Electricians need a padlock device that keeps a low-voltage air circuit breaker open while people work on the circuit. It fits over the breaker's ON and OFF push buttons. With a padlock on, OFF stays pressed, so neither a hand nor a remote command can close the breaker, and no finger reaches ON. With no padlock on, either button can be uncovered without the other, and anybody can still open the breaker in a hurry. The buttons show through whatever covers them, and it comes back over them by itself when let go.

The device sits indoors on a vertical cover that jolts at each switching. It is a middle-priced accessory. The maker is a small plastics moulder with a lathe that has no steady for slender work. Assembly is by hand, without riveting.

The cover is flat and 2 to 3.5 mm thick, with 5 mm free behind it. On its middle line are two 5.2 mm holes, 26 mm apart, and a 3.3 mm keying hole 8 mm below the upper one. The buttons fill openings 20 mm square, centred 25 mm either side of the middle and 6 mm below the upper hole. They are sunk 1.5 mm. OFF has a 4 mm stroke, pushes back with 30 N and holds the breaker open from 2 mm on.

| Target or limit | Value |
|---|---|
| Yearly volume | 10,000 |
| Width | at most 95 mm |
| Height off the cover, at rest | at most 25 mm |
| Mass | at most 30 g |
| Padlocks | one to three; shackle 4 mm thick, 10 mm between legs |
| Pull on the padlocks | 150 N |
| Force to open the breaker, button covered | at most 20 N |
| OFF held when locked, a finger lifting with 20 N | at least 2 mm |
| Sideways shift when locked, one outside fastener pulled off | at most 1.5 mm |
| Flame class of what is fixed to the cover | UL 94 V-0 |

## Design

**What has to stay pressed**

The breaker is safe only while OFF is held in. Covering ON is a second barrier. So the main load case is a steady 30 N from the OFF button, 25 mm off the middle, trying to lift whatever holds it. Somebody may add 20 N with a finger at the worst corner. The padlocks may be pulled with 150 N. When nothing is locked, a hand must still work OFF through the cover.

One broad flap over both buttons would be simplest, but it cannot uncover one button alone. I take two flaps. I could hinge each at its outer side. With an axis 44 mm out, the button lies 19 mm from it and the free edge about 41 mm, so 30 × 19 / 41 = 14 N opens the breaker. That passes, but a flap on a vertical axis has no weight to shut it, and each would need a spring. With one horizontal axis above the buttons, both flaps fall shut and share one pin.

The padlock could pass through holes in the two flaps. That ties them to each other and not to the breaker, so both could rise together. Instead a fixed lug stands up between them, and the shackle passes through it across both inner edges. One padlock then blocks both flaps.

**The lug and its slot**

The axis stands 3.3 mm off the cover, which leaves 0.3 mm under knuckles of 3 mm radius. A flap's face lies 3 mm above the axis when shut. The slot's roof is at 7.5 mm: 3 for the flap, 4 for the shackle and 0.5 of play. The slot's floor is at 1.5 mm, so the shackle bears on the flaps and not on the floor. The slot is 14.5 mm long with round ends, and three shackles take 12 mm. Even pushed up to the roof they fit.

The bar above the slot is 7 mm deep and about 3.9 mm thick. With 150 N at mid-span and 19.2 mm between leg centres, the moment is 150 × 19.2 / 4 = 720 N·mm. The stress is about 22 MPa, low for glass-filled nylon. A shackle lying on the flaps needs 7.5 mm between its legs to go round the bar, and it has 10.

The base is one piece: foot, middle knuckle, fin and lug. It holds about 2.9 cm³. Die-cast in zinc it would weigh 19 g and take the device to about 38 g, over the limit. In PA6-GF30 V0 it weighs 4 g, and the grade meets the flame class. At 10,000 a year I injection mould it. The slot and the pin's bore run parallel, so the same two side slides core both and meet in the middle.

**Holding on to the cover**

Two bosses enter the 5.2 mm holes. They are 1.6 mm long, shorter than the thinnest cover, so the washers clamp the cover and not the bosses. A 3 mm peg in the keying hole lets the base seat one way round only. Screws of 2.5 by 8 mm form their own thread from behind. At the slot's lower end a padlock pulls about 28 mm below the axis, and the bosses sit at 7 and 33, so the lower screw takes 150 × 21 / 26 = 121 N. In the thickest cover it has 3.3 mm of full thread, sheared at about 5 MPa. The preload from tightening isn't in that sum and has still to be worked out.

**Pressing OFF through a flap**

Under the OFF flap I deepen two ribs and join them with a cross wall into a U-shaped pusher. Its tip lies about 8.6 to 11.5 mm from the axis when shut. Where it first meets the button, with the flap about 25 degrees ajar, it bears 11.6 mm from the axis. The free edge is at 36 mm, so a finger pressing there, square to the flap, needs 30 × 11.6 / 36, just under 10 N.

Pressed less than about 17 mm from the axis, the flap needs more than 20 N. So a push pad stands 3 mm proud of it, 26 to 35 mm from the axis. A push straight at the cover, on the pad's near edge, acts 26 × cos 25° − 6 × sin 25° = 21 mm from the axis and needs 30 × 11.6 / 21, about 17 N. That leaves 3 N for friction, and the pusher's sliding on the button takes about 2 of them at a coefficient of 0.3. The pad starts 18 mm from the middle, and the shackles' legs reach 12 mm at most. It is cored from below, so that it moulds without sinking.

With the flap level, the tip stands 5.9 mm behind the cover's front. That is 4.4 mm past the button's rest position, 0.4 more than its stroke, because the parts give under load. The 0.5 mm of shackle play raises the tip by 0.5 × 8.6 / 20 = 0.2 mm, and the hinge's play takes up to 0.15 mm. Bending and tilt take more. I estimate that 3.6 mm stays held, and 2.9 mm with a finger lifting the outer corner.

The shackle holds only the inner edge, so the flap works in torsion. Its face is therefore 3 mm thick, with a 2 mm rim and 1.6 mm ribs below. Both flaps are moulded in smoked polycarbonate, which is tough and lets the buttons show. The ON flap mirrors the other without the pusher and the push pad. Its ribs clear the sunk button by 1.6 mm when the rim rests on the cover.

Over the foot, the flap's underside is cut back on a 3 degree slope. The cover then stops the flap, half a degree past level, before the foot does. Off the breaker the flaps sink those 3 degrees onto the foot.

Laid right back against the cover, a flap could stay there. So each has a stop on its face, a 1.6 mm fin near the hinge, which meets the cover at 140 degrees. Even the pusher is then above the button's opening. The flap's weight acts about 10 mm out from the axis, so it falls shut when let go. If a hand forces the flap back with 20 N at the free edge, the stop takes 20 × 36 / 9.3 = 77 N, with less than 10 MPa at its root. It stands 8.5 mm from the middle knuckle's end and bends the pin there with 77 × 8.5, about 650 N·mm. That is about half of what a padlocked flap does.

**A pin that bends, and cannot be driven out**

Each flap hangs on a pin that sticks out of the middle knuckle. With the shackle 20 mm from the axis, button and finger together load the inner edge with about 49 N. The moment at the knuckle's end is 30 × 15 + 20 × 30 + 49 × 7, about 1,400 N·mm. In a 3 mm pin that is about 530 MPa, too much for soft stainless steel. I use 420 stainless, hardened. A 2.5 mm pin would bend twice as far.

The pin is turned from ground bar, with both ends worked close to the collet because the lathe has no steady. All cutting comes before hardening. It slips through a 3.1 mm bore in the base, and the flaps turn on it with 3.2 mm bores. These are cored by a side pin and then drilled straight.

Riveted ends are ruled out, so a bought E-clip, DIN 6799 size 1.9, sits at each end. It goes in through a 2.1 mm gap beside a blind ear on the flap, and the ear keeps a punch off the pin's end. Pliers could still pull the clip. So each shut flap has a tongue that stands in a window of the foot and catches after 0.8 mm.

**Putting it together**

The pin goes through the base. Each flap slides on from its end, standing open, because a shut flap's tongue would hit the foot. Both are then swung shut, and the clips go in from the front. The screws are started in the bosses with their washers for delivery. On site the fitter takes them out, removes the cover from the isolated breaker, sets the bosses and peg in its holes and drives the screws from behind.

**Check against the brief**

- Volume: met in kind; three moulded pieces, one turned piece and bought hardware suit 10,000 a year. Price: not costed; moulds and parts have to be quoted before release.
- Width: met, 82 mm over the finger grips.
- Height: met. The lug stands 17.8 mm off the cover. The OFF flap, ajar on its button by about 25 degrees, reaches about 23.5 mm with its push pad.
- Mass: met, about 23 g.
- Padlocks: three shackles fit. How three lock bodies hang together, and whether they clear the push pad, is to be tested.
- Pull of 150 N: straight out, stresses are low by the sums above. Sideways the bar bends at 720 / (7 × 3.9² / 6), about 41 MPa, and the screws' load is still to be worked out. A pull test both ways is due.
- Opening force: met at the free edge, about 10 N. On the push pad it is about 17 N before friction, too near 20 to call without measuring. Missed near the hinge: pressed less than about 17 mm from the axis, the flap needs more than 20 N. Trials must show that a hurried hand lands on the pad, and not on the stop near the hinge. The buyer must also say whether the limit holds over the whole flap; if so, a cover that moves straight in has to replace it, and work the button through levers, because pressed directly OFF takes 30 N.
- OFF held: to be tested, with the lock left on long enough to show creep; the estimate is 2.9 mm against 2.
- Sideways shift: met, about 1 mm including end play.
- Flame class: the base's grade is V-0, but its listing must cover the base's thinnest walls. I claim nothing for the flaps. If the buyer counts them as fixed to the cover, they need a V-0 polycarbonate.
- Jolts at each switching: not shown. A switching test must prove that screws and clips stay put and that the OFF flap's bouncing doesn't open the breaker.
- Room behind the cover: met; washer and head take 2.9 mm of the 5.
- Each button uncovered alone: met; a flap swings 140 degrees on the breaker, which frees its button.
- Coming back by itself: met. The stop keeps a flap 40 degrees short of upright, and from there it falls shut.
- ON out of a finger's reach: to be tested. I estimate that 20 N under the outer corner opens about 5 mm there. That stops a finger but not a thin tool, so safety rests on OFF being held.

One hazard stays open. While the breaker runs, the OFF flap lies ajar with no catch, and a knock of about 10 N on its edge opens the breaker. The same light push serves in an emergency, so I have to ask the buyer whether such a knock may open it. If not, the flap's edge needs a fixed guard.

design.py (build123d, millimetres) builds the pieces and their assembly, and ends with product, the parts list, where each made piece names the folder of its shop programs. Its other words: bodies: what moves as one, the first standing still; joints: a tree, each at 0 in the pose drawn; holds_by: the pair that keeps a setting, or hand, or load; stops: copies that meet at the end of a range; order: each copy with the way it comes from, and how far; show: about six seconds of the product at work; stands: false if it is held, hung or bolted down; mounted: what a wall, door or bench holds; part_of: the larger machine; yearly: how many are made in a year; spec: the ratings, loads, sizes and flows of such a product; turn: leaves its place by turning; tools: tool points with their payload.

FILE: design.py
"""Padlock device for an air circuit breaker: two hinged flaps over the push buttons, and a lug for the padlocks."""
from math import cos, radians, sin, tan

from build123d import *


# All three mouldings: the origin is the middle of the hinge axis, and each lies level, as it does when shut on the breaker
WIDTH = 80
LENGTH = 36  # hinge axis to free edge
KNUCKLE_R = 3
SWING_GAP = 0.3  # round the knuckles
WALL = 2
DRAFT, FINE_DRAFT = 1, 0.6  # the finer one on the lug and on core pins
SLOPE, FINE_SLOPE = tan(radians(DRAFT)), tan(radians(FINE_DRAFT))
EDGE_R = 0.4
ROOT_R = 0.5  # in inside corners

COVER_T = 3.2  # the screws clamp 2 to 3.5
BUTTON_SUNK, BUTTON_STROKE = 1.5, 4  # OFF takes 30 N, and keeps the trip latch released from 2 of its stroke on

# Shut on the breaker, the flaps lie level: the cover stops their rims, and a padlock lets them rise 1.5 degrees at most.
DROOP = 3  # off the breaker, as drawn, they sink this far past level, onto the foot
SHACKLE_D, SHACKLE_PLAY = 4, 0.5  # between a level flap and the slot's roof

# Base
FOOT_W = 20
FOOT_T = 1.8
FOOT_DEPTH = KNUCKLE_R + SWING_GAP  # from the axis to the cover
FOOT_TOP = FOOT_T - FOOT_DEPTH
FIN_T = 4.2
LUG_FROM = 12
LUG_TOP = 14.5
LUG_R = 8
SLOT_L, SLOT_H = 14.5, 6
SLOT_Y = (LUG_FROM + LENGTH) / 2
SLOT_ROOF = KNUCKLE_R + SHACKLE_D + SHACKLE_PLAY
SLOT_Z = SLOT_ROOF - SLOT_H / 2
SPOT_D, SPOT_DEPTH, SPOT_ANGLE = 2, 0.15, 30  # round flat on the back of the knuckle
BOSS_D, BOSS_L = 5, 1.6  # in holes of 5.2; they end inside the cover's wall, so that the washers clamp it
BOSS_FIRST, BOSS_PITCH = 7, 26  # one holds the knuckle down, the other the lug's far leg
BOSSES = [(0, BOSS_FIRST), (0, BOSS_FIRST + BOSS_PITCH)]
BOSS_END = FOOT_DEPTH + BOSS_L
PEG_D, PEG_L, PEG_Y = 3, 3, 15  # in a hole of 3.3: the base seats one way round only
PILOT_D, PILOT_DEPTH = 2.1, 5
PILOT_TIP_D, PILOT_TIP_L = 1, 2  # it narrows round the screw's point, inside the fin

# Flaps
FLAP_IN = 2.7
FLAP_OUT = WIDTH / 2
FACE_T = 3  # the shackle holds only the inner edge, so the face works in torsion
CEILING = KNUCKLE_R - FACE_T
RIM_DEPTH = 3
CORNER_R = 1
END_PLAY = 0.2
KNUCKLE_IN = FOOT_W / 2 + END_PLAY
KNUCKLE_OUT = 36
NOTCH_Y = 4
NOTCH_R = 1
GUSSET_L = 5  # where the rim spreads into the knuckle
RIB_T = 1.6
RIB_XS = (18.5, 31.5)
EAR_IN, EAR_T, EAR_R, EAR_STEP = 38.1, 1.8, 2.7, 1
BOW, BOW_R, BOW_Y = 1, 75, 22  # finger grip on the outer wall
TONGUE_FROM, TONGUE_TO, TONGUE_PLAY = 12, 18, 0.8  # in a window of the foot: a locked flap can't slide off, even without its clip
PUSHER_FROM, PUSHER_TO, PUSHER_RUNOUT = 8.5, 11.5, 22
OVERTRAVEL = 0.4  # under the button's force the hinge and flap give 0.55, so the button doesn't bottom
PUSHER_DEPTH = FOOT_DEPTH + BUTTON_SUNK + BUTTON_STROKE + OVERTRAVEL  # padlocked, it holds 3.6 of the stroke
PAD_XS, PAD_YS, PAD_H = (18, 32), (26, 35), 3  # so far out that a push straight at the cover needs 17 N at most
STOP_ANGLE = 140  # from level; the flap still falls shut from there
STOP_FROM, STOP_TO, STOP_RUNOUT = 2, 5, 13

# Hinge pin, which floats between its two clips
PIN_D = 3
BASE_BORE = 3.1  # slip fit, as moulded
FLAP_BORE = 3.2  # running fit
PIN_CHAMFER = 0.3
CLIP_D, CLIP_T, CLIP_THROAT, CLIP_MOUTH = 4.5, 0.5, 1.4, 2.6  # without its three lobes
GROOVE_D, GROOVE_W, GROOVE_LAND = 1.9, 0.55, 1  # for E-clips DIN 6799, size 1.9
GROOVE_AT = KNUCKLE_OUT + 0.1
PIN_END = GROOVE_AT + GROOVE_W + GROOVE_LAND

# Thread-forming screws for plastics, tightened to 0.3 Nm from behind the cover, and their washers
SCREW_D, SCREW_L, SCREW_POINT, TIP_D = 2.5, 8, 2, 0.5
HEAD_D, HEAD_H, RECESS_W = 4.8, 2.1, 0.6
WASHER_D, WASHER_BORE, WASHER_T = 8, 2.7, 0.8  # DIN 9021

AXIS_Z = PUSHER_DEPTH * cos(radians(DROOP)) + PUSHER_TO * sin(radians(DROOP))
SCREW_Z = AXIS_Z - FOOT_DEPTH - COVER_T - WASHER_T
STANDING = (Align.CENTER, Align.CENTER, Align.MIN)


def corners(u0, u1, v0, v1):
    return (u0, v0), (u1, v0), (u1, v1), (u0, v1)


def make_base():
    with BuildPart() as base:
        # Foot
        with BuildSketch(Plane.XY.offset(FOOT_TOP)):
            Polygon(*corners(-FOOT_W / 2, FOOT_W / 2, 0, LENGTH), align=None)
        extrude(amount=-FOOT_T)
        draft(base.faces().filter_by(Axis.X), Plane.XY.offset(FOOT_TOP), -DRAFT)
        # Screw bosses and peg, which enter the cover
        for places, d, length in (BOSSES, BOSS_D, BOSS_L), ([(0, PEG_Y)], PEG_D, PEG_L):
            with Locations(Plane.XY.offset(-FOOT_DEPTH - length)), Locations(*places):
                Cone(d / 2 - length * SLOPE, d / 2, length, align=STANDING)
        # Fin, rising to the lug
        with BuildPart() as fin:
            with BuildSketch(Plane.YZ) as side:
                Polygon((0, FOOT_TOP), (LENGTH, FOOT_TOP), (LENGTH, 0), (LENGTH - LUG_TOP * SLOPE, LUG_TOP),
                        (LUG_FROM + LUG_TOP * SLOPE, LUG_TOP), (LUG_FROM, KNUCKLE_R), (0, KNUCKLE_R), align=None)
                fillet(side.vertices().group_by(Axis.Y)[-1], LUG_R)
                fillet(side.vertices().sort_by_distance((LUG_FROM, KNUCKLE_R))[0], ROOT_R)
            extrude(amount=FIN_T / 2, both=True)
            draft(fin.faces().filter_by(Axis.X), Plane.XY.offset(FOOT_TOP), FINE_DRAFT)
        fillet(base.edges().filter_by(Axis.Y).sort_by_distance((0, SLOT_Y, FOOT_TOP))[:2], ROOT_R)
        # Padlock slot, drafted from the middle both ways
        with BuildPart(mode=Mode.SUBTRACT) as slot:
            with BuildSketch(Plane.YZ), Locations((SLOT_Y, SLOT_Z)):
                SlotOverall(SLOT_L, SLOT_H)
            extrude(amount=FIN_T)
            draft(slot.faces().filter_by(Axis.X, reverse=True), Plane.YZ, -DRAFT)
            mirror(about=Plane.YZ)
        # A window for each flap's tongue
        with BuildPart(mode=Mode.SUBTRACT) as windows:
            with BuildSketch():
                Polygon(*corners(FLAP_IN - 2 * END_PLAY, FLAP_IN + WALL + TONGUE_PLAY,
                                 TONGUE_FROM - TONGUE_PLAY, TONGUE_TO + TONGUE_PLAY), align=None)
            extrude(amount=-FOOT_DEPTH)
            draft(windows.faces().filter_by(Axis.Z, reverse=True), Plane.XY.offset(FOOT_TOP), DRAFT)
            fillet(windows.edges().group_by(Axis.Z)[1], ROOT_R)
            mirror(about=Plane.YZ)
        # Knuckle, webbed to the foot, with the pin's bore and the spot
        with BuildSketch(Plane.YZ):
            Circle(KNUCKLE_R)
            Polygon(*corners(0, KNUCKLE_R, FOOT_TOP, 0), align=None)
        extrude(amount=FOOT_W / 2, both=True)
        Cylinder(BASE_BORE / 2, FOOT_W, rotation=(0, 90, 0), mode=Mode.SUBTRACT)
        with BuildSketch(Plane.XZ.rotated((-SPOT_ANGLE, 0, 0)).offset(KNUCKLE_R - SPOT_DEPTH)):
            Circle(SPOT_D / 2)
        extrude(amount=WALL, mode=Mode.SUBTRACT)
        # Pilot holes
        neck_r = PILOT_D / 2 - PILOT_DEPTH * FINE_SLOPE
        with Locations(Plane.XY.offset(-BOSS_END)), Locations(*BOSSES):
            Cone(PILOT_D / 2, neck_r, PILOT_DEPTH, align=STANDING, mode=Mode.SUBTRACT)
            with Locations((0, 0, PILOT_DEPTH)):
                Cone(neck_r, PILOT_TIP_D / 2, PILOT_TIP_L, align=STANDING, mode=Mode.SUBTRACT)
    return base.part


def make_on_flap():
    with BuildPart() as flap:
        # Slab, drafted both ways
        with BuildSketch() as plan:
            Polygon(*corners(FLAP_IN, FLAP_OUT, 0, LENGTH), align=None)
            fillet(plan.vertices().group_by(Axis.Y)[-1], CORNER_R)
        extrude(amount=-RIM_DEPTH)
        draft(flap.faces().filter_by(Axis.Z, reverse=True).sort_by(Axis.Y)[1:], Plane.XY, -DRAFT)
        extrude(plan.sketch, amount=KNUCKLE_R, taper=DRAFT)
        fillet(flap.edges().group_by(Axis.Z)[-1].sort_by(Axis.Y)[1:], EDGE_R)
        # Finger grip: the outer wall bows out, and slopes back to the straight top edge
        with BuildPart():
            with BuildSketch(Plane.XZ.offset(-BOW_Y)):
                crest, root = FLAP_OUT + BOW, FLAP_OUT - EDGE_R
                Polygon((root, -RIM_DEPTH), (crest - RIM_DEPTH * SLOPE, -RIM_DEPTH), (crest, 0), (root, KNUCKLE_R), align=None)
            revolve(axis=Axis((crest - BOW_R, BOW_Y, 0), (0, 0, 1)))
            split(bisect_by=Plane.YZ.offset(FLAP_OUT - EDGE_R / 4))
        # Three pockets, which leave two ribs and the rim; this runs on round the notch to the knuckle
        starts = (FLAP_IN + WALL, *[x + RIB_T / 2 for x in RIB_XS])
        ends = (*[x - RIB_T / 2 for x in RIB_XS], FLAP_OUT - WALL)
        with BuildPart(mode=Mode.SUBTRACT) as pockets:
            with BuildSketch(Plane.XY.offset(-RIM_DEPTH)):
                for start, end in zip(starts, ends):
                    Polygon(*corners(start, end, -WALL, LENGTH - WALL), align=None)
                Polygon((0, -WALL), (KNUCKLE_IN + GUSSET_L, -WALL), (KNUCKLE_IN + WALL, NOTCH_Y + WALL), (0, NOTCH_Y + WALL),
                        align=None, mode=Mode.SUBTRACT)
            extrude(amount=RIM_DEPTH + CEILING, taper=DRAFT)
            fillet(pockets.edges() - pockets.edges().group_by(Axis.Z)[0], ROOT_R)
        # Knuckle, webbed and blended to the face, and its bore
        with BuildSketch(Plane.YZ.offset(KNUCKLE_IN)) as knuckle:
            Circle(KNUCKLE_R)
            Polygon(*corners(0, NOTCH_Y, CEILING, KNUCKLE_R), align=None)
            fillet(knuckle.vertices().sort_by_distance((KNUCKLE_R, CEILING))[0], NOTCH_R)
        extrude(amount=EAR_IN - KNUCKLE_IN)
        with BuildSketch(Plane.YZ):
            Circle(FLAP_BORE / 2)
        extrude(amount=KNUCKLE_OUT, mode=Mode.SUBTRACT)
        # Relief for the foot, which spares the tongue
        with BuildPart(mode=Mode.SUBTRACT) as relief:
            with BuildSketch(Plane.XY.rotated((DROOP, 0, 0)).offset(FOOT_TOP)):
                Polygon(*corners(0, KNUCKLE_IN + NOTCH_R, KNUCKLE_R - SWING_GAP, LENGTH + WALL), align=None)
                Polygon(*corners(0, FLAP_IN + WALL, TONGUE_FROM, TONGUE_TO), align=None, mode=Mode.SUBTRACT)
            extrude(amount=2 * RIM_DEPTH, dir=(0, 0, -1))
            fillet(relief.edges().group_by(Axis.X)[-1].sort_by(Axis.Z)[-1], NOTCH_R)
            fillet(relief.edges().filter_by(Axis.X).sort_by_distance((FLAP_IN, (TONGUE_FROM + TONGUE_TO) / 2, 0))[:2], ROOT_R)
        # Notch for the base's knuckle, gap for the clip, and the step down to the ear
        with BuildSketch() as notches:
            Polygon(*corners(0, KNUCKLE_IN, -NOTCH_Y, NOTCH_Y), align=None)
            Polygon(*corners(KNUCKLE_OUT, EAR_IN, -NOTCH_Y, NOTCH_Y), align=None)
            fillet(notches.vertices().group_by(Axis.Y)[-1], NOTCH_R)
            Polygon(*corners(EAR_IN, FLAP_OUT, 0, EAR_STEP), align=None)
        extrude(amount=2 * KNUCKLE_R, both=True, mode=Mode.SUBTRACT)
        # Blind ear, which covers the end of the pin
        with BuildPart() as ear:
            with BuildSketch(Plane.YZ.offset(EAR_IN)):
                Circle(EAR_R)
            extrude(amount=EAR_T)
            fillet(ear.edges().sort_by(Axis.X)[-1], EDGE_R)
        # Stop, whose sloping top meets the cover before the flap is upright
        with BuildPart() as stop:
            with BuildSketch(Plane.YZ.offset(RIB_XS[0])):
                low, high = [(y, (FOOT_DEPTH + y * sin(radians(STOP_ANGLE))) / -cos(radians(STOP_ANGLE)))
                             for y in (STOP_FROM, STOP_TO)]
                Polygon((0, KNUCKLE_R - EDGE_R), (STOP_RUNOUT, KNUCKLE_R - EDGE_R), high, low, align=None)
            extrude(amount=RIB_T / 2, both=True)
            draft(stop.faces().filter_by(Axis.X), Plane.XY.offset(KNUCKLE_R), DRAFT)
    return flap.part


def make_off_flap():
    plain = make_on_flap()
    inner, outer = RIB_XS
    with BuildPart() as flap:
        # Pusher: both ribs grow deeper toward the hinge, and a cross wall joins them
        with BuildSketch(Plane.XY.offset(CEILING)):
            Polygon(*corners(inner - RIB_T / 2, outer + RIB_T / 2, PUSHER_FROM, PUSHER_RUNOUT + RIB_T), align=None)
            Polygon(*corners(inner + RIB_T / 2, outer - RIB_T / 2, PUSHER_FROM + RIB_T, LENGTH), align=None, mode=Mode.SUBTRACT)
        extrude(amount=-CEILING - PUSHER_DEPTH)
        draft(flap.faces().filter_by(Axis.Z, reverse=True), Plane.XY.offset(-RIM_DEPTH), -DRAFT)
        with BuildSketch(Plane.YZ):
            Polygon((PUSHER_TO, -PUSHER_DEPTH), (LENGTH, -PUSHER_DEPTH), (LENGTH, -RIM_DEPTH), (PUSHER_RUNOUT, -RIM_DEPTH), align=None)
        extrude(amount=FLAP_OUT, mode=Mode.SUBTRACT)
        # The rest is the other flap; the cross wall is blended into it, and the whole is mirrored
        add(plain)
        roots = flap.edges().filter_by(Axis.X).filter_by_position(Axis.Y, PUSHER_FROM - ROOT_R, PUSHER_TO).group_by(Axis.Z)[-1]
        fillet(roots, EDGE_R)
        # Push pad near the free edge, cored from below
        (x0, x1), (y0, y1) = PAD_XS, PAD_YS
        with BuildPart() as pad:
            with BuildSketch(Plane.XY.offset(KNUCKLE_R - EDGE_R)):
                Polygon(*corners(x0, x1, y0, y1), align=None)
            extrude(amount=EDGE_R + PAD_H, taper=DRAFT)
            fillet(pad.edges().group_by(Axis.Z)[-1], EDGE_R)
        with BuildSketch(Plane.XY.offset(-RIM_DEPTH)):
            Polygon(*corners(x0 + WALL, x1 - WALL, y0 + WALL, y1 - WALL), align=None)
        extrude(amount=RIM_DEPTH + PAD_H, taper=DRAFT, mode=Mode.SUBTRACT)
        mirror(about=Plane.YZ, mode=Mode.REPLACE)
    return flap.part


def make_hinge_pin():
    with BuildPart() as pin:
        Cylinder(PIN_D / 2, 2 * PIN_END)
        chamfer(pin.edges().filter_by(GeomType.CIRCLE), PIN_CHAMFER)
        with BuildSketch(Plane.XY.offset(GROOVE_AT), Plane.XY.offset(-GROOVE_AT - GROOVE_W)):
            Circle(PIN_D)
            Circle(GROOVE_D / 2, mode=Mode.SUBTRACT)
        extrude(amount=GROOVE_W, mode=Mode.SUBTRACT)
    return pin.part


def make_clip():
    with BuildPart() as clip:
        with BuildSketch():
            Circle(CLIP_D / 2)
            Circle(GROOVE_D / 2, mode=Mode.SUBTRACT)
            Polygon((0, -CLIP_THROAT / 2), (CLIP_D / 2, -CLIP_MOUTH / 2), (CLIP_D / 2, CLIP_MOUTH / 2), (0, CLIP_THROAT / 2),
                    align=None, mode=Mode.SUBTRACT)
        extrude(amount=CLIP_T)
    return clip.part


def make_screw():
    with BuildPart() as screw:
        with BuildSketch(Plane.XZ) as half:
            Polygon((0, -SCREW_L), (TIP_D / 2, -SCREW_L), (SCREW_D / 2, SCREW_POINT - SCREW_L), (SCREW_D / 2, 0),
                    (HEAD_D / 2, 0), (HEAD_D / 2, HEAD_H), (0, HEAD_H), align=None)
            fillet(half.vertices().group_by(Axis.Y)[-1].sort_by(Axis.X)[-1], HEAD_H / 2)
        revolve(axis=Axis.Z)
        with BuildSketch(Plane.XY.offset(HEAD_H)):
            Rectangle(SCREW_D, RECESS_W)
            Rectangle(RECESS_W, SCREW_D)
        extrude(amount=-HEAD_H / 2, mode=Mode.SUBTRACT)
    return screw.part


def make_washer():
    with BuildPart() as washer:
        Cylinder(WASHER_D / 2, WASHER_T, align=STANDING)
        Hole(WASHER_BORE / 2)
    return washer.part


if __name__ == "__main__":
    clip, screw, washer = make_clip(), make_screw(), make_washer()
    assembly = Compound(children=[
        Location((0, 0, AXIS_Z)) * make_base(),  # Base-1
        Location((0, 0, AXIS_Z), (-DROOP, 0, 0)) * make_off_flap(),  # OFF flap-1
        Location((0, 0, AXIS_Z), (-DROOP, 0, 0)) * make_on_flap(),  # ON flap-1
        Location((0, 0, AXIS_Z), (0, 90, 0)) * make_hinge_pin(),  # Hinge pin-1
        *[Location((x, 0, AXIS_Z), (0, 90, 0)) * clip for x in (-GROOVE_AT - CLIP_T, GROOVE_AT)],  # E-clip
        *[Location((x, y, SCREW_Z)) * washer for x, y in BOSSES],  # Washer
        *[Location((x, y, SCREW_Z), (180, 0, 0)) * screw for x, y in BOSSES],  # Screw
    ])

# Range and stops are those of the loose device: from the top of the foot round to its underside.
# On the breaker a flap's stop meets the cover at 140 from level. The OFF flap is shut only to hold the breaker open; otherwise it lies ajar on its button.
SWING = 280
HINGE = {"at": [0, 0, AXIS_Z], "axis": [1, 0, 0]}
FLAPS = {"off": "OFF flap-1", "on": "ON flap-1"}

product = {
    "name": "Breaker padlock device",
    "yearly": 10000,
    "part_of": "air circuit breaker",
    "stands": False,
    "mounted": ["Base-1"],  # by its screws, drawn where they clamp the cover between foot and washers
    "pieces": {
        "Base": {"folder": "base", "material": "PA6-GF30 V0", "finish": "#c9cac3 plastic"},
        "OFF flap": {"folder": "off_flap", "material": "PC", "finish": "#55535e smoked clear plastic"},
        "ON flap": {"folder": "on_flap", "material": "PC", "finish": "#55535e smoked clear plastic"},
        "Hinge pin": {"folder": "hinge_pin", "material": "stainless steel 420", "finish": "stainless steel"},
        "E-clip": {"bought": "DIN6799 1.9"},
        "Washer": {"bought": "wide washer DIN 9021 size 2.7", "material": "mild steel S235", "finish": "zinc steel", "grams": 0.28},
        "Screw": {"bought": "TAPPING 2.5x8"},
    },
    "bodies": {"base": ["Base-1"], **{f"{name} flap": [copy] for name, copy in FLAPS.items()}},
    "joints": [{"name": name, "type": "hinge", "on": "base", "moves": f"{name} flap", **HINGE,
                "range": [0, SWING], "holds_by": "hand"} for name in FLAPS],  # they swing freely; the user's padlock, not drawn, holds them shut
    "stops": [{"joint": name, "at": angle, "between": [copy, "Base-1"]} for name, copy in FLAPS.items() for angle in (0, SWING)],
    "order": [
        {"put": ["Base-1"]},
        {"put": ["Hinge pin-1"], "from": [1, 0, 0], "travel": 50},
        {"put": ["OFF flap-1"], "turn": {**HINGE, "angle": 90}, "from": [-1, 0, 0], "travel": 40},
        {"put": ["ON flap-1"], "turn": {**HINGE, "angle": 90}, "from": [1, 0, 0], "travel": 40},
        {"put": ["E-clip-1", "E-clip-2"], "from": [0, 0, 1], "travel": 10},
        {"put": ["Washer-1", "Washer-2"], "from": [0, 0, -1], "travel": 10},
        {"put": ["Screw-1", "Screw-2"], "from": [0, 0, -1], "travel": 15},
    ],
    "show": [
        {"move": {"off": 140}, "seconds": 1.5},
        {"move": {"on": 140}, "seconds": 1.5},
        {"move": {"on": 0}, "seconds": 1.5},
        {"move": {"off": 0}, "seconds": 1.5},
    ],
    "spec": {
        "size": [WIDTH + 2 * BOW, KNUCKLE_R + BOSS_FIRST + BOSS_PITCH + WASHER_D / 2, AXIS_Z + LUG_TOP],
        "grams": 23, "volts": 0, "amps": 0, "ka": 0, "watts_lost": 0,  # it sits outside the cover and carries no current
        "mates": [["Base-1", f"holes {BOSS_PITCH}"], ["Base-1", f"padlock shackle {SHACKLE_D}"], ["OFF flap-1", "OFF push button"]],
        "swap": {"pull": [0, 0, 1], "grip": "Base-1", "release": "screws", "live": False, "tools": True},
        "loads": [{"on": "Base-1", "newtons": 150, "way": [0, 0, 1], "at": [0, SLOT_Y, AXIS_Z + SLOT_ROOF]},
                  {"joint": "off", "newtons": 20}, {"joint": "on", "newtons": 20}],  # a finger; the button also presses the pusher with about 30 N against the padlock
    },
}
